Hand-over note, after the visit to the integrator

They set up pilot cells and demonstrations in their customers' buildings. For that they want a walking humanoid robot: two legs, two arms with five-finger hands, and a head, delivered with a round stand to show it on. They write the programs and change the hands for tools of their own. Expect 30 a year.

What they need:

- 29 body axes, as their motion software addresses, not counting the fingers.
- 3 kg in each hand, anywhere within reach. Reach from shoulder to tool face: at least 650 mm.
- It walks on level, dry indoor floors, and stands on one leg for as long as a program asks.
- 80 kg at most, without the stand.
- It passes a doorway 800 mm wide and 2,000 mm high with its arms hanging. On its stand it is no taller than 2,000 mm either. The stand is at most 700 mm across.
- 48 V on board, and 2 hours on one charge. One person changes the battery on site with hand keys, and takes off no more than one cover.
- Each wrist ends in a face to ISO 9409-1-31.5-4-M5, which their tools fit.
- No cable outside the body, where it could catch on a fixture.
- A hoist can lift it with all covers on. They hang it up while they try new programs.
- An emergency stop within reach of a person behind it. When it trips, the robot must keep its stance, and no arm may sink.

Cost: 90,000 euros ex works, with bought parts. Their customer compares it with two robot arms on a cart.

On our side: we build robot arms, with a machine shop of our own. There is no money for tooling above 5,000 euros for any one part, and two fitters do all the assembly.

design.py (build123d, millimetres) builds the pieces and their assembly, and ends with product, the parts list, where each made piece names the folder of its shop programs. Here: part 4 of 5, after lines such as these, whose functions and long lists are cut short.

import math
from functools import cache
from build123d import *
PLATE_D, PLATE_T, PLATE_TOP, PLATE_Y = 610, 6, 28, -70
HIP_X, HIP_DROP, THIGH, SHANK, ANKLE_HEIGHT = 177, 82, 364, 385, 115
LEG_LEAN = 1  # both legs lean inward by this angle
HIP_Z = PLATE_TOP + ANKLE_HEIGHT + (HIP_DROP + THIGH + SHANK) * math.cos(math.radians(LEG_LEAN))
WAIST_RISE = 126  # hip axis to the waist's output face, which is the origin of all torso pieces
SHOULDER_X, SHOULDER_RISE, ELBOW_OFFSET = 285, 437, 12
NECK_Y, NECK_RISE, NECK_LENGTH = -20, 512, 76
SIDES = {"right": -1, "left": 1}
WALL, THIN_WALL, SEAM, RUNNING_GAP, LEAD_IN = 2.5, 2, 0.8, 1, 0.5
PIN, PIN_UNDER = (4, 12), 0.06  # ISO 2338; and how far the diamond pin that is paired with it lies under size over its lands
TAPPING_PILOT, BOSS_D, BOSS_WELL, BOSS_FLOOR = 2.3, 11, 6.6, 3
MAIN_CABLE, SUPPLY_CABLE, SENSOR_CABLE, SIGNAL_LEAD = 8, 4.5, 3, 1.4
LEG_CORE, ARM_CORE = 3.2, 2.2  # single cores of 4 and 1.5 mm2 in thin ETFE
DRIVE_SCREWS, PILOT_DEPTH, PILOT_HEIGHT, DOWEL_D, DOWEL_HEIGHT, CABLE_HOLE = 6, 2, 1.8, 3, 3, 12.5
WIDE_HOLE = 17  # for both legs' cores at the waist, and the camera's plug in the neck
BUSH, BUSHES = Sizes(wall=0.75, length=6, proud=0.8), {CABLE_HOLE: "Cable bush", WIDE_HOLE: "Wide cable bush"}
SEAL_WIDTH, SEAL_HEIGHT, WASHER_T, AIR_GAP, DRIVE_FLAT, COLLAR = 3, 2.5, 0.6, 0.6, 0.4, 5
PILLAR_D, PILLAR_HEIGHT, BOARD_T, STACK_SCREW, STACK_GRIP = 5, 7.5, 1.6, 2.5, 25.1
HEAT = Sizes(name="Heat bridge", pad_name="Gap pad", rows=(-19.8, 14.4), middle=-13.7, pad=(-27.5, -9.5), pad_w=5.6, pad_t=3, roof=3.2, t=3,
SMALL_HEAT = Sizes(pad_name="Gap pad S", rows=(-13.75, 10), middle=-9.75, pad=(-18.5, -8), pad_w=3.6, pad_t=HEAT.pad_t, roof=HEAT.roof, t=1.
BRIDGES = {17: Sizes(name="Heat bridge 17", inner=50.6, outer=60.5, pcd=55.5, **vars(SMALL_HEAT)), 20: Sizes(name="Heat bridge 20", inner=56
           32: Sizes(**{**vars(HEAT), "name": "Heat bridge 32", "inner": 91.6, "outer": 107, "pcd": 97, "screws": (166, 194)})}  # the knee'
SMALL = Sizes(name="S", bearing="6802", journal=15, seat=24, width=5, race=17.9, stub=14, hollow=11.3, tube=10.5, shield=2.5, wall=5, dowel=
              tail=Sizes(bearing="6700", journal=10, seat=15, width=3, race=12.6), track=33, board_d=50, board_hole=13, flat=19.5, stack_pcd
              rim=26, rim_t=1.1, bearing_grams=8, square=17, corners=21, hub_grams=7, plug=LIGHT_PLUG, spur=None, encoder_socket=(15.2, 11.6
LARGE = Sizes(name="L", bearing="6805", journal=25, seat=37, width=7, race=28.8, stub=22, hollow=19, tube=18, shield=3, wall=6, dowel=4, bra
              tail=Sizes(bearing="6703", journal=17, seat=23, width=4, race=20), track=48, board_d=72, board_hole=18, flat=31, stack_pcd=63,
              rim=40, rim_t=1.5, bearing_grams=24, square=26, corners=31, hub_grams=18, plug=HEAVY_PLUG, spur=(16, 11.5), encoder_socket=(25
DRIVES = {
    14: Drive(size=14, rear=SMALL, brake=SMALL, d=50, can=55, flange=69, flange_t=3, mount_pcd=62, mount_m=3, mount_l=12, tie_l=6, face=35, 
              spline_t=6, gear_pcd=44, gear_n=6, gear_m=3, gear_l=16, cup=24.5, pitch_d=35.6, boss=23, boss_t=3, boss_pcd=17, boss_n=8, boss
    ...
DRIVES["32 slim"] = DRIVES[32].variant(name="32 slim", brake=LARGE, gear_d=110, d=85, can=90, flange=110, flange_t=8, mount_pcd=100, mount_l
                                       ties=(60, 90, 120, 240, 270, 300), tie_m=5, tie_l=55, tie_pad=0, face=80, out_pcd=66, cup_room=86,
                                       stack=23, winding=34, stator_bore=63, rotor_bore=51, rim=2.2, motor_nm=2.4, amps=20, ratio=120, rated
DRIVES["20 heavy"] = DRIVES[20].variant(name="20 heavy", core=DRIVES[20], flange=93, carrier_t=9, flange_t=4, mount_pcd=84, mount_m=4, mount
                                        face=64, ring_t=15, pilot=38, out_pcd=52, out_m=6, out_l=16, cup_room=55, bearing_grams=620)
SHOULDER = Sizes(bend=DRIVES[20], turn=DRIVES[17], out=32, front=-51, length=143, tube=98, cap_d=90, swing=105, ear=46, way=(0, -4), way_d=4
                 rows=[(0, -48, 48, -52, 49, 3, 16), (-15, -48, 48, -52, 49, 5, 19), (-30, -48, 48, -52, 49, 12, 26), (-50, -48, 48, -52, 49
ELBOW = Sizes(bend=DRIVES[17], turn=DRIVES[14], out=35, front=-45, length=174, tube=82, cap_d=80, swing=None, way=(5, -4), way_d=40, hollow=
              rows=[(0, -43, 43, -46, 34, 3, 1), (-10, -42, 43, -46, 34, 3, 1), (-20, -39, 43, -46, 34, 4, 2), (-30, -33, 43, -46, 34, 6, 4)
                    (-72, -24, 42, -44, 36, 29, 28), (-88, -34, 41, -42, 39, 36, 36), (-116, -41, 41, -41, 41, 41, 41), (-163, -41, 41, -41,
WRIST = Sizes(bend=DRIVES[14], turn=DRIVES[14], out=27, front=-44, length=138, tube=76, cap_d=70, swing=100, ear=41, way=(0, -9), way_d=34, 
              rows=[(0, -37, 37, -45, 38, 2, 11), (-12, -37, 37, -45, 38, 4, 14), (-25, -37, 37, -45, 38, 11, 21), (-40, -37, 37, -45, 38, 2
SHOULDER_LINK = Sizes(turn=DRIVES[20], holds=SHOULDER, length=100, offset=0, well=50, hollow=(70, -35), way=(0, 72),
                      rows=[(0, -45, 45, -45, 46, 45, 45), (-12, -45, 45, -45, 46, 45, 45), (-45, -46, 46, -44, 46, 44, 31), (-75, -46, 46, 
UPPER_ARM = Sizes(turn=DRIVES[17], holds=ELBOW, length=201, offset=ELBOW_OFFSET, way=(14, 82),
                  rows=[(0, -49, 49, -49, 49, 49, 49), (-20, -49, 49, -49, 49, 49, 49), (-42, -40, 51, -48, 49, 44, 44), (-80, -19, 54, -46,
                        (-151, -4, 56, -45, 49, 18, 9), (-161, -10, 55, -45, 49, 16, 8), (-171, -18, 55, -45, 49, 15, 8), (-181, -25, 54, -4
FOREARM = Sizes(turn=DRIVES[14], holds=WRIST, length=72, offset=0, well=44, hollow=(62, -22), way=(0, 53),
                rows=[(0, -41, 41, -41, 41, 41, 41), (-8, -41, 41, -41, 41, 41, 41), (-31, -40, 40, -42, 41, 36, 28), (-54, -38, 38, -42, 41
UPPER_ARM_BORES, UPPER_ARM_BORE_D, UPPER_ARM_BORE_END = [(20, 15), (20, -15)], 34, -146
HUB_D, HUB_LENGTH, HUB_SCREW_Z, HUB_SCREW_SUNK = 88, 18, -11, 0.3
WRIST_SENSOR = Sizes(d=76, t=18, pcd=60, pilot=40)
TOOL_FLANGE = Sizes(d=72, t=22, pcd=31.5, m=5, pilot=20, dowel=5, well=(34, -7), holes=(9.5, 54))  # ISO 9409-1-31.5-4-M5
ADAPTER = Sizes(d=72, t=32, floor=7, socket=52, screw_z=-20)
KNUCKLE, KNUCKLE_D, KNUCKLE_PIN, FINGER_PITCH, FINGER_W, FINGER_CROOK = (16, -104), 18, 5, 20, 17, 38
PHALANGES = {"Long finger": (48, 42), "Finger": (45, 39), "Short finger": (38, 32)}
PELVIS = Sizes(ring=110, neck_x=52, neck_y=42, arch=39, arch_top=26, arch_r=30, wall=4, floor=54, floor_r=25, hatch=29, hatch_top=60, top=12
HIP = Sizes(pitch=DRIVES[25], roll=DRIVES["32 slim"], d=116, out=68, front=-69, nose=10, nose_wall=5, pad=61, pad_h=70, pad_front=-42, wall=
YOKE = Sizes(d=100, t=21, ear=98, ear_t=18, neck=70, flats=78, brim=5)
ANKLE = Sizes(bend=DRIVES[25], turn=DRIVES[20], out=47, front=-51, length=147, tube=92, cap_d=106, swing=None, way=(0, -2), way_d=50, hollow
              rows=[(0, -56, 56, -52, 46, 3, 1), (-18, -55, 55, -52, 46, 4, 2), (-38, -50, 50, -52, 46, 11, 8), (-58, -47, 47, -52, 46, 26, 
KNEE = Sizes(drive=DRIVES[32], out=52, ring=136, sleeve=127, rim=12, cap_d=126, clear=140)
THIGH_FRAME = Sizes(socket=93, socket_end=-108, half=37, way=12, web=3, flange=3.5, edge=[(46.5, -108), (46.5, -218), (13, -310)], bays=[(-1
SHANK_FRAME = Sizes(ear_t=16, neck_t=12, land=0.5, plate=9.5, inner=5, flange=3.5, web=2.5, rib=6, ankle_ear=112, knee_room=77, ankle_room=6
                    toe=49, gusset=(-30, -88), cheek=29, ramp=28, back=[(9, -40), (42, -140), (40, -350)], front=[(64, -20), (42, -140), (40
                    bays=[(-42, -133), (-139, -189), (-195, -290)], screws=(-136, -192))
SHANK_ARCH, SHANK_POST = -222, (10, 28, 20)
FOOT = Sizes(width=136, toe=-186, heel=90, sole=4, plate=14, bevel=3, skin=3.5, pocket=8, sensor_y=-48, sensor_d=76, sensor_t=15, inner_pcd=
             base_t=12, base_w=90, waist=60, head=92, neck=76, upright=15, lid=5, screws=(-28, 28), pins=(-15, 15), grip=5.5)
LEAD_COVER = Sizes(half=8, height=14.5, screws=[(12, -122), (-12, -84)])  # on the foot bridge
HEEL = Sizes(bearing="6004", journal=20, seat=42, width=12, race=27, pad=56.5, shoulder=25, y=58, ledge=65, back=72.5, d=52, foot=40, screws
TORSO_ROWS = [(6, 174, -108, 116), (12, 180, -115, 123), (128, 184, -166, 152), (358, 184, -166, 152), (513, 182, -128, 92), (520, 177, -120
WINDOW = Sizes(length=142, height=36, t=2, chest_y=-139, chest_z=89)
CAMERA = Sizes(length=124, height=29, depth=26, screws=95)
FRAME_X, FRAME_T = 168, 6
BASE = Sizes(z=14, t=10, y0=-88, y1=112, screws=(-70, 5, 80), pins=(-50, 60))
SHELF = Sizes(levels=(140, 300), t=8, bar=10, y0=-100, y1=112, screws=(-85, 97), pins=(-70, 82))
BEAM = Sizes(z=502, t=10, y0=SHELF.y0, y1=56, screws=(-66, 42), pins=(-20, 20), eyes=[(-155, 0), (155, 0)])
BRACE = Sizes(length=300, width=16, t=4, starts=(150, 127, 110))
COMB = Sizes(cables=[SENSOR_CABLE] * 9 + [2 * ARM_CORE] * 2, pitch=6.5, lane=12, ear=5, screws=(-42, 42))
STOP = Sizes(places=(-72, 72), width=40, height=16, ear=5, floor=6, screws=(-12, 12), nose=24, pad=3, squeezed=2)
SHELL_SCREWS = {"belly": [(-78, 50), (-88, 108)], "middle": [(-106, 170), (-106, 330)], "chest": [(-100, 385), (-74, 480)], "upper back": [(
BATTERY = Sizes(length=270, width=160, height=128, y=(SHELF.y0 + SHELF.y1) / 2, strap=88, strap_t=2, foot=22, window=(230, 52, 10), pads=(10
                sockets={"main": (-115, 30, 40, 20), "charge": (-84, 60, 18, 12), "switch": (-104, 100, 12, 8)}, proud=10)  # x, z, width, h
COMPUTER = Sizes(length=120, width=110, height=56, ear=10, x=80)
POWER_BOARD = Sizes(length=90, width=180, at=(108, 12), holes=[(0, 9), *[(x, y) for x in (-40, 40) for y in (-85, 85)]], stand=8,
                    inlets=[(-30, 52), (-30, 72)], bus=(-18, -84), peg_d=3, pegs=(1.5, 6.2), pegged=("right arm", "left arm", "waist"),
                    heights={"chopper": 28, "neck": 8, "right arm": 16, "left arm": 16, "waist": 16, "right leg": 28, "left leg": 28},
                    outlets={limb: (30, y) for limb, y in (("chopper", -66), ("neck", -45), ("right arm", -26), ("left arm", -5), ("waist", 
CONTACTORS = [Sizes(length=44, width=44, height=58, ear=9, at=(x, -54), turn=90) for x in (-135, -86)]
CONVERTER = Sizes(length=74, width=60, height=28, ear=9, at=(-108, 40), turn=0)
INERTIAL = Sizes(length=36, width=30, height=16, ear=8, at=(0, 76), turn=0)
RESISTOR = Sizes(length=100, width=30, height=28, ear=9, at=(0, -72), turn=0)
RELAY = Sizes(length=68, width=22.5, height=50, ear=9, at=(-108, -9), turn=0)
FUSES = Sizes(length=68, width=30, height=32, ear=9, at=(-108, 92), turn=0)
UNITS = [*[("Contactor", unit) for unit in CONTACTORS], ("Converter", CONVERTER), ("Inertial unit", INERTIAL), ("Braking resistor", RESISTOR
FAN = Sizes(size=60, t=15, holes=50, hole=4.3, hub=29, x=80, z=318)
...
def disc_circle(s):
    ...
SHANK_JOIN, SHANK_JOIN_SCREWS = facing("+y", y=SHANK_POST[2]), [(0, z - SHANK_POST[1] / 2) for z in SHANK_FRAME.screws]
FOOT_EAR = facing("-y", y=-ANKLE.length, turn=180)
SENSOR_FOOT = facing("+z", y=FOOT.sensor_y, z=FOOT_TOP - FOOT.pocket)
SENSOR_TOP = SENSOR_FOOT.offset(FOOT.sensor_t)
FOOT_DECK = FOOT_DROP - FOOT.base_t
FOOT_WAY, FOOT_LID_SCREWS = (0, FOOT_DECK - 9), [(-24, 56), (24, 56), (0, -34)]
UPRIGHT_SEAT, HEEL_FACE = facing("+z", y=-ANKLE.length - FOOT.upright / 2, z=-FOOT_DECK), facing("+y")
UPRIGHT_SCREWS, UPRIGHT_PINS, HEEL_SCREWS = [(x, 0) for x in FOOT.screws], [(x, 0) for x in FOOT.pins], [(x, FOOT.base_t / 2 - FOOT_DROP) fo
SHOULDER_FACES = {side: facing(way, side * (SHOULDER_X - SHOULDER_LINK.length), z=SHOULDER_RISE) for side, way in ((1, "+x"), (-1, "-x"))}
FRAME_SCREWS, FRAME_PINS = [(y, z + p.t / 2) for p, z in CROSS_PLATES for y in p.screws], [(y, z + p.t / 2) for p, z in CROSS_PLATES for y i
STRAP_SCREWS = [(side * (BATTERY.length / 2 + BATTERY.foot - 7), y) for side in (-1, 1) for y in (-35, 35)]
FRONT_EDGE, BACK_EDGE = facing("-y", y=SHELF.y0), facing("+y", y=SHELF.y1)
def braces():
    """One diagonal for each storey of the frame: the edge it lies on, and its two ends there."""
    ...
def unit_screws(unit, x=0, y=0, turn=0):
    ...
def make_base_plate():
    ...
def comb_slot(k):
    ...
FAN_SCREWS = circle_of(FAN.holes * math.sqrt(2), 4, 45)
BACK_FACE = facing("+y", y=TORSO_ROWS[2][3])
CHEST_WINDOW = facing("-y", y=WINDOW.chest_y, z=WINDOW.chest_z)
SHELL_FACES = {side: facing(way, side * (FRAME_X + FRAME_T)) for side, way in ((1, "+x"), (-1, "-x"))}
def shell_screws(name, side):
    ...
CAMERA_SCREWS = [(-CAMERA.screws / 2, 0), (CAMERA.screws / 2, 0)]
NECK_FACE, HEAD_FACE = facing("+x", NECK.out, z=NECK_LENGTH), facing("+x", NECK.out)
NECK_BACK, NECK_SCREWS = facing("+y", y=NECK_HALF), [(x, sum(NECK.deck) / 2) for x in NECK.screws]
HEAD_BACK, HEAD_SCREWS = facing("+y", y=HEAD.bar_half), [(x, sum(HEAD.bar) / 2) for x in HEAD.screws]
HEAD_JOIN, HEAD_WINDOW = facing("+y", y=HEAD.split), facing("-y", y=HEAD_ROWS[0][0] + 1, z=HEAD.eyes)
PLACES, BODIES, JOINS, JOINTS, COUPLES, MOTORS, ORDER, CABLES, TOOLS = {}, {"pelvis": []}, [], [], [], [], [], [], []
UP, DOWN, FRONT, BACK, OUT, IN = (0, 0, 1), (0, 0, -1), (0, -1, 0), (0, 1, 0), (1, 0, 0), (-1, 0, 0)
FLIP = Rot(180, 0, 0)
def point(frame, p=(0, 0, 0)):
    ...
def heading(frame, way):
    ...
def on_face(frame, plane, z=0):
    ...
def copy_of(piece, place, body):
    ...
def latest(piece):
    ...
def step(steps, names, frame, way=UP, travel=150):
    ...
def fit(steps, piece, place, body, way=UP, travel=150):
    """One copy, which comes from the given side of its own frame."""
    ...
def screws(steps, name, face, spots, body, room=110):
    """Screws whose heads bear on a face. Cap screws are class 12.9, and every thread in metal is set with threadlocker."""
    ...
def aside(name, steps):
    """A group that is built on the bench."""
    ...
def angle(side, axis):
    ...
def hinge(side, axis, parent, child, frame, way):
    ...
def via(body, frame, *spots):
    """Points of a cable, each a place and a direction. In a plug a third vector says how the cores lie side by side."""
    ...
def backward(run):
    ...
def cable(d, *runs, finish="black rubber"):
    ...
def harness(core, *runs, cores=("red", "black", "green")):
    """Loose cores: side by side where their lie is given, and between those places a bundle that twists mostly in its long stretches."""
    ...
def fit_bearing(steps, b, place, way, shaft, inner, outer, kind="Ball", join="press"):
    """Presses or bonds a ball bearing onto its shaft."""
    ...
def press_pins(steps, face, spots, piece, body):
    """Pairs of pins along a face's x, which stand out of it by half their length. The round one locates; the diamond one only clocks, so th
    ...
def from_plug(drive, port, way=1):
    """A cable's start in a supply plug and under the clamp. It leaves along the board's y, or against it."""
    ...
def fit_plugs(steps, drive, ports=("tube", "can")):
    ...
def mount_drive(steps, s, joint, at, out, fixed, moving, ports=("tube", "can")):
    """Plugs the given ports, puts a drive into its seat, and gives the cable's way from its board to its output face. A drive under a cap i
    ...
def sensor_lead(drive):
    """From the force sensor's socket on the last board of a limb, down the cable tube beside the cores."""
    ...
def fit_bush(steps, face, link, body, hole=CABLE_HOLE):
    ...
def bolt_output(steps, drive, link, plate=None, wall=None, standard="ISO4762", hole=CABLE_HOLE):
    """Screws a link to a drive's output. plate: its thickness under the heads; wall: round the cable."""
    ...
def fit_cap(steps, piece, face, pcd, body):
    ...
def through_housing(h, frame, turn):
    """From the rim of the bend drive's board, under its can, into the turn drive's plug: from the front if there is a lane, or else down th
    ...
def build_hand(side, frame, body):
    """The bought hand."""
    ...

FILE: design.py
def build_arm(side, torso):
    s = SIDES[side]
    at, fixed, feed = on_face(torso, SHOULDER_FACES[s]), "torso", None
    root = torso * Pos(s * (SHOULDER_X - SHOULDER_LINK.length), 0, SHOULDER_RISE) * Rot(0, -90 * s, 0)
    # each pair of axes: turn, the link and its body and piece, bend, the housing's body and piece, and the bend that stands for 0
    for turn_axis, link, link_body, link_piece, bend_axis, body, piece, rest, sense in (
            ("shoulder pitch", SHOULDER_LINK, "shoulder link", "Shoulder link", "shoulder roll", "shoulder", "Shoulder housing", 90, -1),
            ("arm turn", UPPER_ARM, "upper arm", f"Upper arm {side}", "elbow", "elbow", f"Elbow housing {side}", 0, 1),
            ("forearm turn", FOREARM, "forearm", "Forearm", "wrist bend", "wrist", "Wrist housing", 0, 1)):
        h, link_body, body = link.holds, f"{side} {link_body}", f"{side} {body}"
        frame = root * Rot(0, 0, s * angle(side, turn_axis))
        joint = hinge(side, turn_axis, fixed, link_body, frame, (0, 0, s))
        turn = mount_drive(ORDER, link.turn, joint, at, on_face(frame, facing("-z")), fixed, link_body)
        if feed:
            JOINS.append([fit(ORDER, feed, at, fixed), latest(f"Drive housing {link.turn.size}"), "glue"])
            harness(ARM_CORE, bend.spare, through_housing(*before, turn))
        else:
            first = turn
        if link is UPPER_ARM:
            fit(ORDER, "Arm hub", frame, link_body, DOWN)
            bolt_output(ORDER, turn, "Arm hub")
        fit(ORDER, link_piece, frame, link_body, DOWN)
        if link is UPPER_ARM:
            for face in hub_screws():
                screws(ORDER, "ISO10642 M4x12", on_face(frame, face, -HUB_SCREW_SUNK), CENTRE, link_body, 20)
        else:
            bolt_output(ORDER, turn, link_piece)
        axis = frame * Pos(s * link.offset, 0, -link.length)
        housing, out, steps = axis * Rot(0, s * (rest + sense * angle(side, bend_axis)), 0), on_face(axis, bend_face(h)), []
        fit(steps, piece, housing, body)
        joint = hinge(side, bend_axis, link_body, body, out, (0, 0, s * sense))
        bend = mount_drive(steps, h.bend, joint, on_face(housing, bend_face(h)), out, body, link_body, ports=())
        ORDER.append({"put": aside(body, steps), "from": heading(frame, FRONT), "travel": 150})
        bolt_output(ORDER, bend, link_piece)
        fit(ORDER, link_piece + " lid", frame, link_body, BACK)
        screws(ORDER, "ISO10642 M3x8", out * Pos(0, 0, ear_thickness(link)), [(s * x, y) for x, y in lid_screws(h.bend, channel_end(link))], link_body)
        fit_plugs(ORDER, bend)
        fit_cap(ORDER, piece.split()[0] + " cap", on_face(housing, facing("-y", y=h.front)), cap_circle(h.bend), body)
        x, rise, lane = s * link.way[0], link.way[1], h.out + 9
        down = [((s * UPPER_ARM_BORES[0][0] - s * link.offset, 8, rise + 34), DOWN)] if link is UPPER_ARM else []
        harness(ARM_CORE, turn.run, via(link_body, axis, *down, ((x, h.out - 8, rise - 1), (0, 1, -0.5)), ((x * 0.7, lane, rise - 23), (-x, 0, -rise)), ((x * 12 / rise, lane, 12), (-x, 0, -rise))), backward(bend.run))
        before = h, housing
        at, fixed, root, feed = on_face(housing, turn_face(h)), body, housing * Pos(0, 0, -h.length), {SHOULDER: "Arm ring", ELBOW: "Forearm ring", WRIST: "Wrist ring"}[h]
    hand, sensor = f"{side} hand", root * Rot(0, 0, s * angle(side, "wrist turn"))
    turn = mount_drive(ORDER, WRIST.turn, hinge(side, "wrist turn", fixed, hand, sensor, (0, 0, s)), at, on_face(sensor, facing("-z")), fixed, hand)
    JOINS.append([fit(ORDER, feed, at, fixed), latest("Drive housing 14"), "glue"])
    harness(ARM_CORE, bend.spare, through_housing(*before, turn))
    fit(ORDER, "Wrist force sensor", sensor, hand, DOWN)
    bolt_output(ORDER, turn, "Wrist force sensor")
    flange = sensor * Pos(0, 0, -WRIST_SENSOR.t)
    adapter = flange * Pos(0, 0, -TOOL_FLANGE.t)
    palm = adapter * Pos(0, 0, -ADAPTER.t)
    name = fit(ORDER, "Tool flange", flange, hand, DOWN)
    screws(ORDER, "ISO4762 M4x16", flange * Pos(0, 0, -10) * FLIP, circle_of(WRIST_SENSOR.pcd, 4), hand)
    JOINS.append([fit(ORDER, "Flange dowel", adapter * Pos(0, TOOL_FLANGE.pcd / 2, -4.5), hand, DOWN), name, "press"])
    fit(ORDER, "Hand adapter", adapter, hand, DOWN)
    screws(ORDER, "ISO4762 M5x16", adapter * Pos(0, 0, -ADAPTER.floor) * FLIP, circle_of(TOOL_FLANGE.pcd, 4, 45), hand)
    step(ORDER, build_hand(side, palm, hand), palm, DOWN)
    for face in adapter_screws():
        screws(ORDER, "ISO7380 M4x16", on_face(adapter, face), CENTRE, hand)
    harness(ARM_CORE, turn.run, via(hand, palm, ((0, 0, 18), DOWN)))
    cable(SIGNAL_LEAD, sensor_lead(turn), via(hand, sensor, ((0, -ARM_CORE, -4), DOWN), ((0, 2 - WRIST_SENSOR.pilot / 2, -13), FRONT)))
    TOOLS.append({"on": f"Palm {side}-1", "at": point(palm, (-25 * s, 0, KNUCKLE[1])), "payload_kg": 3})
    return first


def build_foot(side, foot):
    body, steps = f"{side} foot", []
    plate = fit(steps, "Foot plate", foot, body)
    fit(steps, "Foot force sensor", on_face(foot, SENSOR_FOOT), body)
    screws(steps, "ISO7380 M4x12", on_face(foot, SENSOR_FOOT, -3.5) * FLIP, circle_of(FOOT.outer_pcd), body)
    JOINS.append([fit(steps, "Sole", foot * Pos(0, 0, -ANKLE_HEIGHT), body, DOWN), plate, "glue"])
    instep = []
    press_pins(instep, on_face(foot, UPRIGHT_SEAT), UPRIGHT_PINS, fit(instep, "Foot bridge", foot, body), body)
    fit(instep, "Foot bracket", foot, body)
    screws(instep, "ISO4762 M6x16", on_face(foot, UPRIGHT_SEAT, -FOOT.grip) * FLIP, UPRIGHT_SCREWS, body)
    step(steps, aside(f"{side} instep", instep), foot)
    screws(steps, "ISO4762 M5x20", on_face(foot, SENSOR_TOP, FOOT.base_t), circle_of(FOOT.inner_pcd), body)
    fit(steps, "Lead cover", foot, body, travel=40)
    screws(steps, "ISO7380 M3x8", foot * Pos(0, 0, BOSS_FLOOR - FOOT_DECK), LEAD_COVER.screws, body)
    return aside(body, steps)


def build_leg(side, pelvis):
    s = SIDES[side]
    hip, yoke, thigh, shank, ankle, foot = (f"{side} {link}" for link in ("hip", "hip yoke", "thigh", "shank", "ankle", "foot"))
    centre, about = pelvis * Pos(s * HIP_X), Rot(0, 0, 90 - 90 * s)  # in the right leg, the frames are turned about
    barrel, hang = centre * Rot(0, 90 - 90 * s, 0), centre * Rot(0, s * LEG_LEAN, 0)
    upper = hang * Pos(0, 0, -HIP_DROP)
    lower = upper * Pos(0, 0, -THIGH)
    joint = lower * Pos(0, 0, -SHANK)
    tee, sole = joint * Plane((0, 0, 0), (0, 0, s), BACK).location, joint * Rot(0, -s * LEG_LEAN, 0)

    out = on_face(barrel, HIP_PAD)
    pitch = mount_drive(ORDER, HIP.pitch, hinge(side, "hip pitch", "pelvis", hip, out, (0, 0, -s)), on_face(pelvis, HIP_FACES[s]), out, "pelvis", hip)
    fit(ORDER, "Hip housing", barrel, hip, OUT)
    bolt_output(ORDER, pitch, "Hip housing", HIP.wall, HIP.thin, "ISO10642")
    fit(ORDER, "Hip plug", barrel, hip, OUT)
    screws(ORDER, "ISO10642 M3x8", on_face(barrel, HIP_PLUG_FACE), HIP_PLUG_SCREWS, hip)
    out = on_face(hang, YOKE_EAR)
    roll = mount_drive(ORDER, HIP.roll, hinge(side, "hip roll", hip, yoke, out, (0, 0, -s)), on_face(barrel, ROLL_FACE), out, hip, yoke)
    fit_cap(ORDER, "Hip cap", on_face(barrel, facing("-y", y=HIP.front, turn=-90)), HIP_CAP_PCD, hip)

    steps = []
    fit(steps, "Thigh frame", upper * about, thigh)
    yaw = mount_drive(steps, YAW, hinge(side, "hip yaw", yoke, thigh, upper, (0, 0, s)), upper * about, upper, thigh, yoke)
    fit(steps, "Hip yoke", hang, yoke)
    bolt_output(steps, yaw, "Hip yoke")
    step(ORDER, aside(thigh, steps), hang, BACK)
    bolt_output(ORDER, roll, "Hip yoke")
    fit(ORDER, "Yoke lid", hang, yoke, BACK)
    screws(ORDER, "ISO10642 M3x8", on_face(hang, YOKE_EAR, YOKE.ear_t), lid_screws(HIP.roll, YOKE_WAY), yoke)

    out = on_face(lower * about, SHANK_KNEE)
    knee = mount_drive(ORDER, KNEE.drive, hinge(side, "knee", thigh, shank, out, (0, 0, s)), on_face(upper * about, KNEE_FACE), out, thigh, shank, ports=())
    fit_plugs(ORDER, knee, ("tube", "can", "spur"))
    fit_cap(ORDER, "Knee cap", on_face(upper * about, KNEE_CAP_FACE), cap_circle(KNEE.drive), thigh)
    fit(ORDER, f"Shank frame {side}", lower * about, shank, OUT)
    bolt_output(ORDER, knee, f"Shank frame {side}", SHANK_FRAME.plate)

    steps, out = [], on_face(lower * about, SHANK_ANKLE)
    fit_bearing(steps, HEEL, tee * Pos(0, 0, HEEL.y), UP, fit(steps, "Ankle housing", tee, ankle), ankle, foot)
    tilt = mount_drive(steps, ANKLE.bend, hinge(side, "ankle pitch", shank, ankle, out, (0, 0, s)), on_face(tee, bend_face(ANKLE)), out, ankle, shank, ports=())
    at, out = on_face(tee, turn_face(ANKLE)), on_face(sole, FOOT_EAR)
    rock = mount_drive(steps, ANKLE.turn, hinge(side, "ankle roll", ankle, foot, out, (0, 0, s)), at, out, ankle, foot, ports=("can",))
    JOINS.append([fit(steps, "Ankle ring", at, ankle), latest(f"Drive housing {ANKLE.turn.name}"), "glue"])
    step(ORDER, aside(ankle, steps), lower * about, IN, 70)
    bolt_output(ORDER, tilt, f"Shank frame {side}", SHANK_FRAME.plate)
    fit_plugs(ORDER, tilt, ("tube", "spur"))
    fit_cap(ORDER, "Ankle cap", on_face(tee, facing("-y", y=ANKLE.front)), cap_circle(ANKLE.bend), ankle)
    for piece, drive in (("Knee disc", knee), ("Ankle disc", tilt)):
        fit_cap(ORDER, piece, drive.out * Pos(0, 0, SHANK_FRAME.ear_t) * Rot(0, 0, 180), disc_circle(drive.s), shank)
    step(ORDER, build_foot(side, sole), sole, FRONT, 260)
    bolt_output(ORDER, rock, "Foot bracket")
    fit(ORDER, "Heel post", sole, foot, BACK)
    screws(ORDER, "ISO4762 M5x16", on_face(sole, HEEL_FACE, HEEL.back), HEEL_SCREWS, foot)
    fit(ORDER, "Instep cover", sole, foot, FRONT)
    screws(ORDER, "ISO10642 M3x10", on_face(sole, FOOT_EAR, FOOT.upright + FOOT.lid), FOOT_LID_SCREWS, foot)

    for piece, way, side_way in (("Thigh back cover", "+y", BACK), ("Thigh front cover", "-y", FRONT)):
        cover = fit(ORDER, piece, upper, thigh, side_way)
        screws(ORDER, "ISO7380 M3x8", on_face(upper, THIGH_FACES[way], BOSS_FLOOR), THIGH_SCREWS, thigh)
    JOINS.append([fit(ORDER, "Thigh shield", upper, thigh, FRONT), cover, "glue"])
    fit(ORDER, "Shin cover", lower, shank, FRONT)
    screws(ORDER, "ISO4762 M3x16", on_face(lower * about, facing("-x", -SHANK_POST[0] / 2)), [(-6 * s, z) for z in SHANK_FRAME.screws], shank)
    fit(ORDER, "Calf cover", lower, shank, BACK)
    screws(ORDER, "TAPPING 2.9x9.5", on_face(lower, SHANK_JOIN, BOSS_FLOOR), SHANK_JOIN_SCREWS, shank)

    lane, groove = YOKE_WAY[1], HIP.thin + 5 - HIP.pad

    def down_the_thigh(y):
        return via(thigh, upper * about, ((3 - THIGH_FRAME.way, y, -111), (-0.7, 0, -1)), ((-43, y, -154), DOWN), ((-44, y, -296), DOWN))

    def spur(drive):
        return from_plug(drive, "spur") + via(drive.fixed, drive.board, ((22.3, 29.5, 3), BACK), ((15, 39, 2), (-1, 0.4, -0.3)))

    harness(LEG_CORE, pitch.run, via(hip, barrel, ((groove, -12, 0), FRONT), ((groove + 6, -47, 0), FRONT)), backward(roll.spare))
    to_thigh = roll.run + via(yoke, hang, ((0, HIP.out + 11, -15), DOWN), ((0, HIP.out + 11, 13 - lane), DOWN), ((0, HIP.out - 2, -lane), FRONT), ((0, 12, -lane), FRONT, OUT)) + backward(yaw.run[3:])
    harness(LEG_CORE, to_thigh, via(thigh, upper, ((0, 0, YAW.z_board), DOWN)), down_the_thigh(3), backward(knee.spare), cores=("red", "black"))
    harness(LEG_CORE, to_thigh, backward(yaw.run[:3]), cores=("green",))
    harness(ARM_CORE, from_plug(yaw, "can", -1), down_the_thigh(-3), backward(spur(knee)))
    lying, arching = SHANK_FRAME.plate + LEG_CORE / 2, SHANK_FRAME.ear_t
    harness(LEG_CORE, knee.run, via(shank, lower * about, *[((x, 0, z), DOWN, FRONT) for x, z in ((KNEE.out + arching, -15), (KNEE.out + lying, -60), (KNEE.out + lying, -SHANK / 2), (ANKLE.out + lying, -SHANK / 2 - 16),
                                                                                             (ANKLE.out + lying, 52 - SHANK), (ANKLE.out + arching, 15 - SHANK))]), backward(tilt.run))
    harness(ARM_CORE, spur(tilt), through_housing(ANKLE, tee, rock))
    cable(SIGNAL_LEAD, sensor_lead(rock), via(foot, out, ((0, 0, -PILOT_DEPTH), UP), ((0, 12, 9), BACK), ((0, FOOT_WAY[1] - 10, 10), BACK), ((0, FOOT_WAY[1], 0), DOWN), ((0, FOOT_WAY[1], -ANKLE.length - FOOT.sensor_y + 10), DOWN)),
          via(foot, on_face(sole, SENSOR_TOP), ((0, 0, FOOT.base_t - 1), DOWN), ((0, 0, DOWEL_HEIGHT), DOWN)))
    return pitch


def fit_camera(steps, window, shell, body):
    fit(steps, "Depth camera", window * Pos(0, 0, -WINDOW.t - 1 - CAMERA.depth), body)
    screws(steps, "ISO7380 M4x8", window * Pos(0, 0, -WINDOW.t - 1 - CAMERA.depth - BOSS_FLOOR) * FLIP, CAMERA_SCREWS, body)
    JOINS.append([fit(steps, "Sensor window", window * Pos(0, 0, -WINDOW.t), body), shell, "glue"])  # with tape that peels off, so that the camera can be changed
    return via(body, window, ((0, 0, -WINDOW.t - 1 - CAMERA.depth), DOWN))


def fit_servo(steps, axis, face, fixed, moving):
    parts = [copy_of("Neck servo case", face, fixed), copy_of("Neck servo output", face, moving)]
    step(steps, parts, face, DOWN, 60)
    screws(steps, "ISO4762 M3x12", face * Pos(0, 0, SERVO.plate - SERVO.nose), circle_of(SERVO.case_pcd, 4, 45), fixed)
    MOTORS.append({"joint": hinge("", axis, fixed, moving, face, UP), "by": parts, "rated": 4, "peak": 8, "speed": 150})


def build_head(torso):
    neck = torso * Pos(0, NECK_Y, NECK_RISE)
    head = neck * Pos(0, 0, NECK_LENGTH)
    fit_servo(ORDER, "neck yaw", neck, "torso", "neck")
    fit(ORDER, "Neck bracket", neck, "neck")
    screws(ORDER, "ISO4762 M3x30", neck * Pos(0, 0, NECK.deck[1]), circle_of(SERVO.out_pcd, 4, 45), "neck")
    fit_servo(ORDER, "neck pitch", on_face(neck, NECK_FACE), "neck", "head")
    fit(ORDER, "Head bracket", head, "head", OUT)
    screws(ORDER, "ISO4762 M3x12", on_face(head, HEAD_FACE, SERVO.plate), circle_of(SERVO.out_pcd, 4, 45), "head")
    fit_bush(ORDER, on_face(head, HEAD_FACE, SERVO.collar + BUSH.length - BUSH.proud), "Head bracket", "head", WIDE_HOLE)
    fit(ORDER, "Neck cover", neck, "neck")
    screws(ORDER, "ISO7380 M3x8", on_face(neck, NECK_BACK, BOSS_FLOOR), NECK_SCREWS, "neck")
    fit(ORDER, "Head shell", head, "head", BACK)
    screws(ORDER, "ISO7380 M3x8", on_face(head, HEAD_BACK, BOSS_FLOOR), HEAD_SCREWS, "head")
    steps = []
    camera = fit_camera(steps, on_face(head, HEAD_WINDOW), fit(steps, "Face shell", head, "head"), "head")
    step(ORDER, aside("face", steps), head, FRONT)
    screws(ORDER, "TAPPING 2.9x9.5", on_face(head, HEAD_JOIN, BOSS_FLOOR), HEAD.face_screws, "head")
    tail = NECK.out - SERVO.nose - SERVO.length
    under = -SERVO.nose - SERVO.length
    cable(SENSOR_CABLE, camera, via("head", head, ((22, -4, HEAD.eyes - 4), OUT), ((49, 0, 66), DOWN), ((49, 0, 10), DOWN), ((39, 0, 0), IN)),
          via("neck", neck, ((tail, 0, NECK_LENGTH), IN), ((tail - 14, 0, NECK_LENGTH - 20), DOWN), ((tail, 0, 37), (1, 0, -0.3)), ((-2, 0, 22), DOWN)),
          via("torso", neck, ((-2, 0, under), DOWN)), via("torso", torso, ((-40, NECK_Y, SHELF.levels[1] + SHELF.t + COMPUTER.height), DOWN)))
    cable(SENSOR_CABLE, via("neck", neck, ((2, 0, NECK_LENGTH - SERVO.d / 2), DOWN), ((2, 0, 22), DOWN)), via("torso", neck, ((2, 0, under), DOWN), ((11.5, 0, under - 10), OUT), ((21, 0, under), UP)))
    return via("torso", neck, ((0, -18, under), UP))


def fit_unit(piece, unit, place):
    fit(ORDER, piece, place, "torso", travel=80)
    screws(ORDER, "ISO4762 M3x10", place * Pos(0, 0, 3), unit_screws(unit), "torso")


def fit_battery_stops(name, edge):
    for k, middle in enumerate(STOP.places, 1):
        steps, place = [], edge * Pos(middle, SHELF.levels[0] + SHELF.t / 2)
        stop = fit(steps, "Battery stop", place, "torso")
        JOINS.append([fit(steps, "Battery pad", place * Pos(0, (SHELF.t + STOP.height) / 2, -STOP.nose), "torso", DOWN), stop, "glue"])
        step(ORDER, aside(f"{name} stop {k}", steps), place)
        screws(ORDER, "ISO7380 M4x12", place * Pos(0, 0, STOP.ear), [(x, 0) for x in STOP.screws], "torso")


def fit_side_plate(side, torso):
    s, steps = SIDES[side], []
    place = torso * Pos(s * (FRAME_X + FRAME_T / 2))
    press_pins(steps, on_face(torso, facing("-x" if s > 0 else "+x", s * FRAME_X)), [(-s * y, z) for y, z in FRAME_PINS], fit(steps, "Side plate", place, "torso"), "torso")
    step(ORDER, aside(f"{side} side plate", steps), place, (s, 0, 0))

def build_robot():
    pelvis = Pos(0, 0, HIP_Z)
    torso = pelvis * Pos(0, 0, WAIST_RISE)
    deck, low, high = (torso * Pos(0, 0, z) for z in (BASE.z + BASE.t, SHELF.levels[0] + SHELF.t, SHELF.levels[1] + SHELF.t))
    fit(ORDER, "Base plate", torso * Pos(0, 0, BASE.z), "torso")
    waist = mount_drive(ORDER, WAIST, hinge("", "waist", "pelvis", "torso", torso, UP), on_face(torso, facing("-z")), on_face(pelvis, PELVIS_TOP), "torso", "pelvis")
    fit(ORDER, "Pelvis frame", pelvis, "pelvis", DOWN)
    bolt_output(ORDER, waist, "Pelvis frame", PELVIS.top, hole=WIDE_HOLE)
    hips = {side: build_leg(side, pelvis) for side in SIDES}
    for half in (pelvis, pelvis * Rot(0, 0, 180)):
        fit(ORDER, "Pelvis cover", half, "pelvis", FRONT)
        for face in PELVIS_SIDES.values():
            screws(ORDER, "ISO7380 M3x8", on_face(half, face, BOSS_FLOOR), CENTRE, "pelvis")

    for piece, unit in UNITS:
        fit_unit(piece, unit, deck * Pos(*unit.at) * Rot(0, 0, unit.turn))
    board = deck * Pos(*POWER_BOARD.at)
    step(ORDER, [copy_of("Board spacer", board * Pos(*hole), "torso") for hole in POWER_BOARD.holes], board)
    fit(ORDER, "Power board", board * Pos(0, 0, POWER_BOARD.stand), "torso")
    top = board * Pos(0, 0, POWER_BOARD.stand + BOARD_T)
    screws(ORDER, "ISO4762 M3x16", top, POWER_BOARD.holes, "torso")
    # the right side plate goes on first, and the shelves are screwed to it
    right, rows = on_face(torso, SHELL_FACES[-1]), lambda z: [(-y, level) for y, level in FRAME_SCREWS if z < level < z + BASE.t]
    fit_side_plate("right", torso)
    screws(ORDER, "ISO7380 M4x12", right, rows(BASE.z), "torso")
    for piece, z in (("Shelf", SHELF.levels[0]), ("Shelf", SHELF.levels[1]), ("Shoulder beam", BEAM.z)):
        steps = []
        plate = fit(steps, piece, torso * Pos(0, 0, z), "torso")
        if z == BEAM.z:
            JOINS.extend([fit(steps, "Lifting socket", torso * Pos(*eye, z), "torso", DOWN), plate, "press"] for eye in BEAM.eyes)
        step(ORDER, aside("shoulder beam", steps) if z == BEAM.z else [plate], torso, OUT, 400)
        screws(ORDER, "ISO7380 M4x12", right, rows(z), "torso")
        if z == SHELF.levels[0]:
            steps, roof, (x, y) = [], low * Pos(0, 0, BATTERY.height + STOP.squeezed), BATTERY.pads
            strap = fit(steps, "Battery strap", low, "torso")
            JOINS.extend([fit(steps, "Battery pad", roof * Pos(i * x, j * y), "torso", DOWN), strap, "glue"] for i in (-1, 1) for j in (-1, 1))
            step(ORDER, aside("battery strap", steps), low, UP, 400)
            screws(ORDER, "ISO7380 M4x8", low * Pos(0, 0, BATTERY.strap_t), STRAP_SCREWS, "torso")
        elif z == SHELF.levels[1]:
            for s in SIDES.values():
                fit_unit("Computer", COMPUTER, high * Pos(s * COMPUTER.x))
    fit_side_plate("left", torso)
    screws(ORDER, "ISO7380 M4x12", on_face(torso, SHELL_FACES[1]), FRAME_SCREWS, "torso")
    fit_battery_stops("front", on_face(torso, FRONT_EDGE))
    for edge, (x0, z0), (x1, z1) in braces():
        fit(ORDER, "Brace", on_face(torso, edge) * Pos(x0, z0) * Rot(0, 0, math.degrees(math.atan2(z1 - z0, x1 - x0))), "torso")
        screws(ORDER, "ISO7380 M4x12", on_face(torso, edge, BRACE.t), [(x0, z0), (x1, z1)], "torso")
    for z in SHELF.levels:
        comb = on_face(torso, FRONT_EDGE) * Pos(0, z + SHELF.t / 2)
        fit(ORDER, "Cable comb", comb, "torso")
        screws(ORDER, "ISO7380 M4x12", comb * Pos(0, 0, COMB.ear), [(x, 0) for x in COMB.screws], "torso")
    neck = build_head(torso)
    shoulders = {side: build_arm(side, torso) for side in SIDES}

    back, battery = on_face(torso, BACK_FACE), low * Pos(0, BATTERY.y)
    for name in SHELL_SCREWS:
        steps = []
        shell = fit(steps, f"{name.capitalize()} shell", torso, "torso")
        if name == "belly":
            camera = fit_camera(steps, on_face(torso, CHEST_WINDOW), shell, "torso")
        if name == "upper back":
            for s in SIDES.values():
                fit(steps, "Fan", back * Pos(s * FAN.x, FAN.z, -WALL), "torso", DOWN)
                screws(steps, "ISO7380 M4x25", back * Pos(s * FAN.x, FAN.z), FAN_SCREWS, "torso")
                step(steps, [copy_of("Lock nut", back * Pos(s * FAN.x + x, FAN.z + y, -WALL - FAN.t) * FLIP, "torso") for x, y in FAN_SCREWS], back, DOWN)
            button = back * Pos(*POWER_BUTTON)
            switch = [copy_of("Power button", button, "torso"), copy_of("Power button cap", button, "power button")]
            step(steps, switch, back)
            JOINTS.append({"name": "power button", "type": "slide", "on": "torso", "moves": "power button", "at": point(button, (0, 0, SWITCH.head_h)), "axis": heading(button, DOWN),
                           "range": [0, SWITCH.travel], "holds_by": switch})
            fit(steps, "Power button nut", back * Pos(*POWER_BUTTON, SWITCH.panel - WALL), "torso", DOWN)
            for piece, spot in (("Stop button", STOP_BUTTON), ("Charging socket", CHARGE_SOCKET)):
                fit(steps, piece, back * Pos(*spot), "torso")
                fit(steps, piece + " nut", back * Pos(*spot, -WALL), "torso", DOWN)
            JOINS.append([fit(steps, "Charging socket cap", back * Pos(*CHARGE_SOCKET), "torso"), latest("Charging socket"), "press"])
        if name == "lower back":  # the battery is plugged while the door is off
            fit(ORDER, "Battery", battery, "torso", BACK, 260)
            fit_battery_stops("back", on_face(torso, BACK_EDGE))
        step(ORDER, aside(name, steps) if len(steps) > 1 else [shell], torso, BACK if "back" in name else FRONT, 200)
        for s, face in SHELL_FACES.items():
            screws(ORDER, "ISO7380 M3x8", on_face(torso, face, BOSS_FLOOR), shell_screws(name, s), "torso")

    steps = []
    plinth = fit(steps, "Plinth", Pos(0, PLATE_Y), "pelvis")
    JOINS.append([fit(steps, "Display plate", Pos(0, PLATE_Y, PLATE_TOP - PLATE_T), "pelvis"), plinth, "glue"])
    step(ORDER, aside("stand", steps), pelvis, DOWN)

    # the torso's wiring
    def outlet(limb):
        return via("torso", top, ((*POWER_BOARD.outlets[limb], POWER_BOARD.heights[limb]), UP))

    def loom(*spots):
        return via("torso", torso, *spots)

    def riser(k):
        """From under the battery's shelf up through both combs."""
        x, lane = comb_slot(k), SHELF.y0 - COMB.lane
        return loom(((x, lane + 13, under), FRONT), ((x, lane, SHELF.levels[0] - 1), UP), ((x, lane, shelf + 1), UP))

    def port(x, rise=0):
        return loom(((x, -COMPUTER.width / 2, mid + rise), BACK))

    def terminal(unit, x, y):
        return via("torso", deck * Pos(*unit.at), ((x, y, unit.height), UP))

    def inlet(k):
        return via("torso", top, ((*POWER_BOARD.inlets[k], 10), DOWN))

    def battery_socket(name):
        x, z, *_ = BATTERY.sockets[name]
        return Vector(x, BATTERY.y + BATTERY.width / 2 + BATTERY.proud, SHELF.levels[0] + SHELF.t + z)

    def from_battery(x):
        """Out of its socket, down behind the shelf, and forward under it."""
        (_, socket, level), bend = battery_socket("main"), 3.5 * MAIN_CABLE
        return loom(((x, socket, level), BACK), ((x, socket + bend, level - bend), DOWN), ((x, socket, level - 2 * bend), FRONT))

    under, shelf = SHELF.levels[0] - 14, SHELF.levels[1] + SHELF.t
    mid = shelf + 20
    first, second = CONTACTORS
    cable(MAIN_CABLE, from_battery(-118), loom(((-139, -14, 116), FRONT)), backward(terminal(first, -4, 6)), finish="red rubber")
    cable(MAIN_CABLE, terminal(first, -4, -13), loom((((first.at[0] + second.at[0]) / 2, first.at[1] - 13, 111), OUT)), backward(terminal(second, 4, -13)), finish="red rubber")
    cable(MAIN_CABLE, terminal(second, 4, 6), loom(((-66, -20, 112), (0.5, 1, 0)), ((-58, 26, 104), BACK), ((-22, 60, 96), OUT), ((44, 64, 84), OUT)), inlet(0), finish="red rubber")
    cable(MAIN_CABLE, from_battery(-103), loom(((-74, 72, 112), OUT), ((44, 84, 84), OUT)), inlet(1))
    harness(LEG_CORE, from_battery(-129)[:2], loom(((-130, 108, 100), (0, -0.4, -1))), backward(terminal(FUSES, -26, 0)), cores=("red", "black"))
    for x in (-14, -2):
        cable(SUPPLY_CABLE, terminal(FUSES, x, -6), loom(((FUSES.at[0] + x, 70, 74), FRONT)), backward(terminal(CONVERTER, x - 4, 14)), finish="red rubber")
    cable(SENSOR_CABLE, terminal(FUSES, 8, -6), loom(((-100, 40, 92), FRONT)), backward(terminal(RELAY, -20, 5)), finish="red rubber")
    for unit, s in ((first, -1), (second, 1)):  # each coil on an output of its own; the mirror contacts in series in the feedback loop
        for x, colour in ((2, "white"), (5, "red"), (8, "black")):
            cable(SIGNAL_LEAD, terminal(RELAY, s * x - 2, -5), loom(((RELAY.at[0] + s * (x + 4) - 2, -25, 94), FRONT)), backward(terminal(unit, s * (x - 17), 18)), finish=f"{colour} rubber")
    cable(SIGNAL_LEAD, terminal(first, 18, 14), loom((((first.at[0] + second.at[0]) / 2, first.at[1] + 14, 89), OUT)), backward(terminal(second, -18, 14)), finish="white rubber")
    cable(SENSOR_CABLE, terminal(RELAY, 28, -5), loom(((-50, -54, under), (0.8, -1, 0))), riser(2), port(-78), finish="green rubber")
    harness(LEG_CORE, outlet("chopper"), loom(((116, -58, 76), IN), ((66, -72, 76), IN)), backward(terminal(RESISTOR, 42, 0)), cores=("red", "black"))
    harness(LEG_CORE, outlet("waist"), loom(((90, -20, 122), (-1, -0.6, 0)), ((20, -52, 112), IN)), backward(waist.spare))
    cable(SENSOR_CABLE, outlet("neck"), loom(((84, -66, under), (-1, -0.3, 0))), riser(5), loom(((0, -62, 385), (0, 1, 1))), neck)
    for k, (side, s) in enumerate(SIDES.items()):
        lane = s * (LEG_CORE + 0.2)
        harness(LEG_CORE, outlet(f"{side} leg"), loom(((70, 20 + 20 * k, 128), (-1, -0.4, 0)), ((0, lane, 104), DOWN)), via("pelvis", pelvis, ((0, lane, WAIST_RISE - PELVIS.top - 2), DOWN)), backward(hips[side].spare))
        harness(ARM_CORE, outlet(f"{side} arm"), loom(((84, -58 + 8 * k, under), (-1, -0.3, 0))), riser(9 + k), loom(((comb_slot(9 + k), -82, 345), (0.4 * s, 1, 1)), ((s * 88, -56, 385), BACK)), backward(shoulders[side].spare))
        cable(SENSOR_CABLE, terminal(FUSES, 18 + 10 * k, -6), loom(((-60 + 30 * k, 20, under + 5), (0.4, -1, 0))), riser(3 + 3 * k), port(s * 34), finish="red rubber")
        for rise, colour in ((0, "black"), (3, "red")):
            cable(SIGNAL_LEAD, loom(((s * (FAN.x + 20), COMPUTER.width / 2, mid + rise), BACK), ((s * (FAN.x + 27), TORSO_ROWS[2][3] - WALL - FAN.t, FAN.z + 14 + rise), BACK)), finish=f"{colour} rubber")
        cable(SENSOR_CABLE, terminal(RELAY, 16 + 4 * s, -5), loom(((-66 + 4 * s, -56 + 4 * s, under), (1, -1, 0))), riser(k), loom(((4 * s, -62, 345), BACK), ((4 * s, 40, 345), BACK)),
              via("torso", back, ((-4 * s, STOP_BUTTON[1], -STOP_BUTTON_DEPTH), UP)), finish="yellow rubber")
        cable(SIGNAL_LEAD, via("torso", button, ((SWITCH.tabs[1 - k], 0, -SWITCH.depth - SWITCH.tab), DOWN)),
              loom(((2 * s - 128, 108, 328), DOWN), ((2 * s - 118, 124, 296), DOWN), ((2 * s - 106, 132, 266), DOWN), (battery_socket("switch") + (2 * s, 0, 0), FRONT)), finish="blue rubber")
    cable(SENSOR_CABLE, loom(((-20, -20, mid), OUT), ((20, -20, mid), OUT)), finish="green rubber")
    cable(SENSOR_CABLE, via("torso", top, ((*POWER_BOARD.bus, 6), UP)), loom(((66, -78, under + 5), IN)), riser(8), port(70), finish="green rubber")
    cable(SENSOR_CABLE, camera, loom(((comb_slot(4), -88, 108), UP)), riser(4), port(-56, 8))
    cable(SENSOR_CABLE, terminal(INERTIAL, 0, 0), loom(((16, 40, under + 8), FRONT)), riser(7), port(52, 8))
    cable(SUPPLY_CABLE, loom((battery_socket("charge"), BACK), ((-84, 126, 178), DOWN), ((-84, 126, 124), DOWN)), backward(terminal(FUSES, 24, 9)), finish="red rubber")
    cable(SUPPLY_CABLE, terminal(FUSES, 4, 9), loom(((-126, 122, 86), (-1, 0.5, 0.6)), ((-146, 130, 136), UP), ((-140, 120, 280), UP)), via("torso", back, ((*CHARGE_SOCKET, -16), UP)), finish="red rubber")


def copies(piece, shape):
    return [Compound.cast(shape.wrapped.Moved(place.wrapped)) for place in PLACES[piece]]


# ================================================================ the list of pieces
GREY, DARK, RED, ARM_GREY = "#4d5373 paint", "#2b2d3d paint", "#b83f5c paint", "#5d5d7c paint"
ALLOY, STRONG_ALLOY = "aluminium 6061-T6", "aluminium 7075-T6"
PITCH = {2.5: 0.45, 3: 0.5, 4: 0.7, 5: 0.8, 6: 1, 8: 1.25}


def made(material, finish, *names):
    return {name: {"folder": name.lower().replace(" ", "_"), "material": material, "finish": finish} for name in names}


def bought(name, material, finish, grams, *threads, **more):
    return {"bought": name, "material": material, "finish": finish, "grams": round(grams, 1), **({"threads": [t for some in threads for t in some]} if threads else {}), **more}


def threads(m, spots, z0, z1, on=Plane.XY, male=False, pitch=None):
    return [{"male": male, "d": m, "pitch": pitch or PITCH[m], "from": point(on.location, (x, y, z0)), "to": point(on.location, (x, y, z1))} for x, y in spots]


def drive_pieces(s):
    k, low = s.name, s.z_gear + s.spline_t
    # The gear's main sizes are the catalogue's; those of the output bearing, its seal and the hollow bores are estimates
    gear = f"strain wave reducer, high-torque hollow cup set {s.size}, {s.ratio} to 1, {s.rated} N m, peak {s.peak} N m"
    motor = f"frameless torque motor {s.d} x {s.stack}, bore {s.rotor_bore}, {s.motor_nm} N m, 48 V, {s.amps} A, {s.rpm} rpm"
    bearing = f"housed crossed roller bearing for strain wave size {s.size}, {s.face} x {s.flange}"
    front = {**made(ALLOY, "aluminium", f"Drive housing {k}"),
             f"Output bearing {k} inner": bought(bearing, "bearing steel", "ground steel", 0.45 * s.bearing_grams, threads(s.out_m, circle_of(s.out_pcd), 0, 0.5 - s.ring_t),
                                                 threads(s.boss_m, circle_of(s.boss_pcd, s.boss_n), -s.ring_t, -PILOT_DEPTH - 0.3)),
             f"Output bearing {k} outer": bought(bearing, "bearing steel race in an aluminium carrier", "blackened steel", 0.55 * s.bearing_grams,
                                                 *([] if s.stepped else [threads(s.gear_m, circle_of(s.gear_pcd, s.gear_n), low, low + 10)])),
             f"Lip seal {k}": bought(f"shaft seal {s.face} x {s.face + 2 * SEAL_WIDTH} x {SEAL_HEIGHT}", "rubber NBR", "black rubber", s.face / 25)}
    core = {**made(ALLOY, "aluminium", f"Bearing shield {k}", f"Cable tube {k}"), **made(STRONG_ALLOY, "aluminium", f"Rotor shaft {k}"),
            f"Circular spline {k}": bought(gear, "cast iron", "grey steel", 0.46 * s.gear_grams),
            f"Flexspline {k}": bought(gear, "alloy steel", "bright steel", 0.15 * s.gear_grams),
            f"Wave generator {k}": bought(gear, "bearing steel", "bright steel", 0.39 * s.gear_grams),
            f"Stator {k}": bought(motor, "laminated steel and potted copper", "copper", 0.73 * s.motor_grams),
            f"Rotor {k}": bought(motor, "steel ring with neodymium magnets", "nickel", 0.27 * s.motor_grams), **brake_pieces(s.brake)}
    return {**front, **core} if s.core is s else front


def brake_pieces(r):
    brake = f"thin spring-applied brake {r.brake_nm} N m, 48 V, bore {r.stub}, {r.brake_d} x {r.brake_t}"
    return {f"Brake {r.name}": bought(brake, "steel", "blackened steel", 0.9 * r.brake_grams), f"Brake disc {r.name}": bought(brake, "steel", "grey steel", 0.1 * r.brake_grams)}


def rear_pieces(r):
    encoder, t, p = f"dual absolute magnetic encoder {r.track} with bearing hub, 3.3 V", r.tail, r.plug
    return {**made("FR4", "green", f"Drive board {r.name}"), **made("PA12", "white plastic", f"Plug clamp {r.name}"),
            f"Supply plug {r.name}": bought(f"keyed low-profile crimp plug, 2 poles {p.amps} A and 2 signal poles", "PA6-GF30 V0", "yellow plastic", p.grams),
            f"Motor plug {r.name}": bought(f"keyed low-profile crimp plug, 3 poles {p.phase_amps} A", "PA6-GF30 V0", "orange plastic", p.grams),
            f"Brake hub {r.name}": bought(f"square brake hub {r.square}, bore {r.stub} with flat", "steel", "bright steel", r.hub_grams),
            **{f"Flanged bearing {r.bearing} {race}": bought(f"flanged ball bearing F{r.bearing}, {r.journal} x {r.seat} x {r.width}, flange {r.rim} x {r.rim_t}", "bearing steel", "ground steel", share * r.bearing_grams)
               for race, share in (("inner", 0.3), ("outer", 0.7))},
            **{f"Ball bearing {t.bearing} {race}": bought(f"thin ball bearing {t.bearing}, {t.journal} x {t.seat} x {t.width}", "bearing steel", "ground steel", t.seat ** 2 / 280) for race in ("inner", "outer")},
            f"Tube seal {r.name}": bought(f"V-ring seal V-{math.floor(r.tube)}A", "rubber NBR", "black rubber", r.tube / 20),
            f"Wave washer {r.name}": bought(f"bearing preload wave washer {r.seat}, free height 1.5", "spring steel", "blackened steel", 0.5),
            f"Motor encoder ring {r.name}": bought(f"magnet ring {r.track}, 17 bit", "steel", "blackened steel", r.track / 3.5),
            f"Output encoder ring {r.name}": bought(f"magnet ring {r.track - 9}, 19 bit", "steel", "blackened steel", r.track ** 2 / 230),
            f"Encoder reader {r.name}": bought(encoder, "FR4", "green plastic", r.track / 3.5)}


def all_pieces():
    hand = "five-finger hand with six self-locking screw actuators, 12 to 60 V, fused, CAN with terminator, 10 N at the fingertip"
    switch = "panel push button 16 mm, latching, flush, 3 A"
    servo = "hollow servo actuator 52, strain wave 100 to 1, 4 N m, 48 V, CAN, absolute encoder"
    pieces = {
        **{name: entry for s in DRIVES.values() for name, entry in drive_pieces(s).items()}, **rear_pieces(SMALL), **rear_pieces(LARGE),
        **{f"Ball bearing {b.bearing} {race}": {"bought": f"BEARING {b.bearing}"} for b in (SMALL, LARGE, HEEL) for race in ("inner", "outer")},
        **{name: {"bought": name.removeprefix("Screw ")} for name in PLACES if name.startswith("Screw ")},
        **made(ALLOY, ARM_GREY, "Shoulder housing", "Upper arm left", "Upper arm right", "Elbow housing left", "Elbow housing right", "Forearm", "Wrist housing", "Forearm ring", "Wrist ring"),
        **made(ALLOY, GREY, "Shoulder link", "Ankle housing"), **made(ALLOY, RED, "Arm ring", "Ankle ring"),
        **made(ALLOY, "aluminium", "Arm hub", "Tool flange", "Hand adapter", "Side plate", "Base plate", "Shelf", "Shoulder beam", "Neck bracket", "Head bracket", "Battery stop", *(h.name for h in BRIDGES.values())),
        **made(STRONG_ALLOY, DARK, "Pelvis frame", "Hip housing", "Thigh frame", "Shank frame left", "Shank frame right"), **made(STRONG_ALLOY, GREY, "Hip yoke", "Foot bracket", "Foot bridge", "Heel post", "Foot plate"),
        **made(STRONG_ALLOY, "aluminium", "Lifting socket"),
        **made("PA12", RED, "Shoulder cap", "Elbow cap", "Wrist cap", "Hip cap", "Thigh shield"),
        **made("PA12", ARM_GREY, "Upper arm left lid", "Upper arm right lid", "Forearm lid", "Knee cap", "Knee disc", "Ankle cap", "Ankle disc", "Instep cover", "Lead cover", "Hip plug"),
        **made("PA12", GREY, "Shoulder link lid", "Yoke lid", "Pelvis cover", "Thigh front cover", "Thigh back cover", "Shin cover", "Calf cover", "Belly shell", "Middle shell", "Chest shell", "Lower back shell", "Upper back shell", "Head shell"),
        **made("PA12", DARK, "Neck cover", "Face shell"), **made("PA12", "white plastic", "Cable comb"),
        **made("aluminium 5052-H32", "aluminium", "Battery strap", "Brace"), **made("rubber NR", "black rubber", "Sole"), **made("acrylic", "#14162a clear", "Sensor window"), **made("FR4", "green", "Power board"),
        **made("mild steel S235", GREY, "Display plate"), **made("plywood", GREY, "Plinth"),
        "Flange dowel": {"bought": "ISO2338 5x10"}, "Dowel": {"bought": f"ISO2338 {PIN[0]}x{PIN[1]}"},
        "Diamond pin": bought(f"diamond locating pin {PIN[0]} x {PIN[1]}, hardened and ground, with press shank", "hardened steel", "ground steel", 1),
        "Wrist force sensor": bought("six-axis force sensor 76 x 18, 400 N, 20 N m, hollow, 12 V 1 W, CAN", "aluminium", ARM_GREY, 190, threads(4, circle_of(WRIST_SENSOR.pcd, 4), -WRIST_SENSOR.t, 9 - WRIST_SENSOR.t)),
        "Foot force sensor": bought("six-axis force sensor 76 x 15, 3 kN, 250 N m, 12 V 1 W, CAN with terminator", "stainless steel", "stainless steel", 300,
                                    threads(5, circle_of(FOOT.inner_pcd), FOOT.sensor_t, FOOT.sensor_t - 10), threads(4, circle_of(FOOT.outer_pcd), 0, 11)),
        **{f"Palm {side}": bought(hand, "aluminium", DARK, 420, *[threads(4, CENTRE, 0, -9, face) for face in radial(ADAPTER.socket, ADAPTER.screw_z + ADAPTER.t, 4, 45)]) for side in SIDES},
        **{name: bought(hand, "aluminium", DARK, 20) for name in (*PHALANGES, "Thumb", "Thumb base")},
        "Neck servo case": bought(servo, "aluminium", "black paint", 240, threads(3, circle_of(SERVO.case_pcd, 4, 45), -SERVO.nose, -SERVO.nose - 8)),
        "Neck servo output": bought(servo, "steel", "bright steel", 70, threads(3, circle_of(SERVO.out_pcd, 4, 45), 0, -10)),
        "Depth camera": bought("stereo depth camera 124 x 29 x 26, USB 5 V", "aluminium", "black plastic", 116, threads(4, CAMERA_SCREWS, 0, 7)),
        "Battery": bought("lithium battery pack 13S, 48 V 20 Ah, 80 A, with protection, thermistor, main fuse, remote switch input, and a 7 A charge input that is dead without the charger", "lithium cells in a case", "blue plastic", 5400),
        "Computer": bought("embedded computer 24 V 40 W, with terminated CAN ports, heat sink and two 12 V fan outputs", "aluminium", "black paint", 600),
        "Contactor": bought("DC safety contactor 100 A with mirror contact and precharge, 24 V coil", "plastic", "black plastic", 190),
        "Converter": bought("DC converter 48 V to 24 V, 240 W", "aluminium", "aluminium", 220),
        "Inertial unit": bought("inertial measurement unit, USB 5 V", "aluminium", "orange paint", 35),
        "Braking resistor": bought("braking resistor 2 ohm with chopper, 56 V, 150 W, 1500 W for 2 s", "aluminium", "brass", 170),
        "Safety relay": bought("safety relay 24 V, two channels, two outputs with an adjustable delay that is set to 1 s, with feedback loop, status output and reset input", "plastic", "yellow plastic", 110),
        "Fuse block": bought("mini blade fuse block 58 V with return bar and five fuses: 7.5, 7.5, 3, 3 and 2 A", "plastic", "black plastic", 65),
        "Board spacer": bought("aluminium spacer 6 x 3.2 x 8", "aluminium", "aluminium", 0.5),
        "Fan": bought("axial fan 60 x 60 x 15, 12 V 2 W", "plastic", "black plastic", 35),
        "Lock nut": {"bought": "ISO10511 M4"},
        **{name: bought(f"nylon cable bush for a {hole} hole, {hole - 2 * BUSH.wall:g} x {BUSH.length}", "nylon", "black plastic", hole / 60) for hole, name in BUSHES.items()},
        **{h.pad_name: bought(f"self-adhesive thermal gap pad {h.pad_t} thick, 6 W/mK, insulating, cut to shape", "soft silicone rubber", "grey rubber", grams) for h, grams in ((HEAT, 3.5), (SMALL_HEAT, 1.4))},
        "Battery pad": bought("self-adhesive foam pad 40 x 15 x 3", "EPDM foam", "black rubber", 0.3),
        "Power button": bought(switch, "stainless steel 304", "stainless steel", 13.7, threads(SWITCH.barrel, CENTRE, 0, -SWITCH.thread, male=True, pitch=1)),
        "Power button cap": bought(switch, "stainless steel 304", "stainless steel", 2.3),
        "Power button nut": bought(switch, "nickel brass", "nickel", 2.4, threads(SWITCH.barrel, CENTRE, -SWITCH.panel, -SWITCH.panel - 3, pitch=1)),
        "Stop button": bought("short-body emergency stop, 22 mm panel hole, 40 mm mushroom, 2 NC contacts 48 V", "plastic", "red plastic", 55, threads(22, CENTRE, 0, -14, male=True, pitch=1)),
        "Stop button nut": bought("panel nut M22 x 1", "plastic", "black plastic", 2, threads(22, CENTRE, 0, -4, pitch=1)),
        "Charging socket": bought("circular socket GX16, 2 poles, 7 A", "zinc", "nickel", 14, threads(16, CENTRE, 0, -16, male=True, pitch=1)),
        "Charging socket cap": bought("dust cap for socket GX16", "rubber NBR", "black rubber", 1.2),
        "Charging socket nut": bought("panel nut M16 x 1", "brass", "nickel", 5, threads(16, CENTRE, 0, -4, pitch=1)),
    }
    return pieces


def both(**moves):
    """A move of both sides to the given angles from the upright stance."""
    return {name: value for side in SIDES for name, value in one(side, **moves).items()}


def one(side, **moves):
    return {f"{side} {axis.replace('_', ' ')}": value - angle(side, axis.replace("_", " ")) for axis, value in moves.items()}


def grip(amount):
    return both(index=amount, middle=amount, ring=amount, little=amount, thumb=amount / 3, thumb_swing=30)


def show():
    stride = dict(hip_pitch=48, knee=80, ankle_pitch=-18, hip_roll=7, hip_yaw=10, ankle_roll=-7)
    stance = dict(hip_pitch=0, knee=0, ankle_pitch=0, hip_roll=-LEG_LEAN, hip_yaw=0, ankle_roll=LEG_LEAN)
    moves = [{**both(shoulder_pitch=30, shoulder_roll=22, arm_turn=80, elbow=62, forearm_turn=-80, wrist_bend=15), **grip(2), "neck pitch": 20},
             {**both(shoulder_roll=8), **grip(50)},
             {**both(shoulder_pitch=55, elbow=80, wrist_turn=35), "waist": 35, "neck yaw": 25, "neck pitch": 0},
             {**one("left", **stride), "waist": 0, "neck yaw": 0},
             one("left", **stance),
             {**one("right", **stride), "waist": -20, "neck yaw": -20}]
    return [{"move": move, "seconds": 1} for move in (*moves, {name: 0 for move in moves for name in move})]


if __name__ == "__main__":
    build_robot()
    assembly = Compound(children=[
        *copies("Base plate", make_base_plate()),  # Base plate
        *copies("Pelvis frame", make_pelvis_frame()),  # Pelvis frame
        *copies("Cable bush", make_cable_bush(CABLE_HOLE)),  # Cable bush
        *copies("Wide cable bush", make_cable_bush(WIDE_HOLE)),  # Wide cable bush
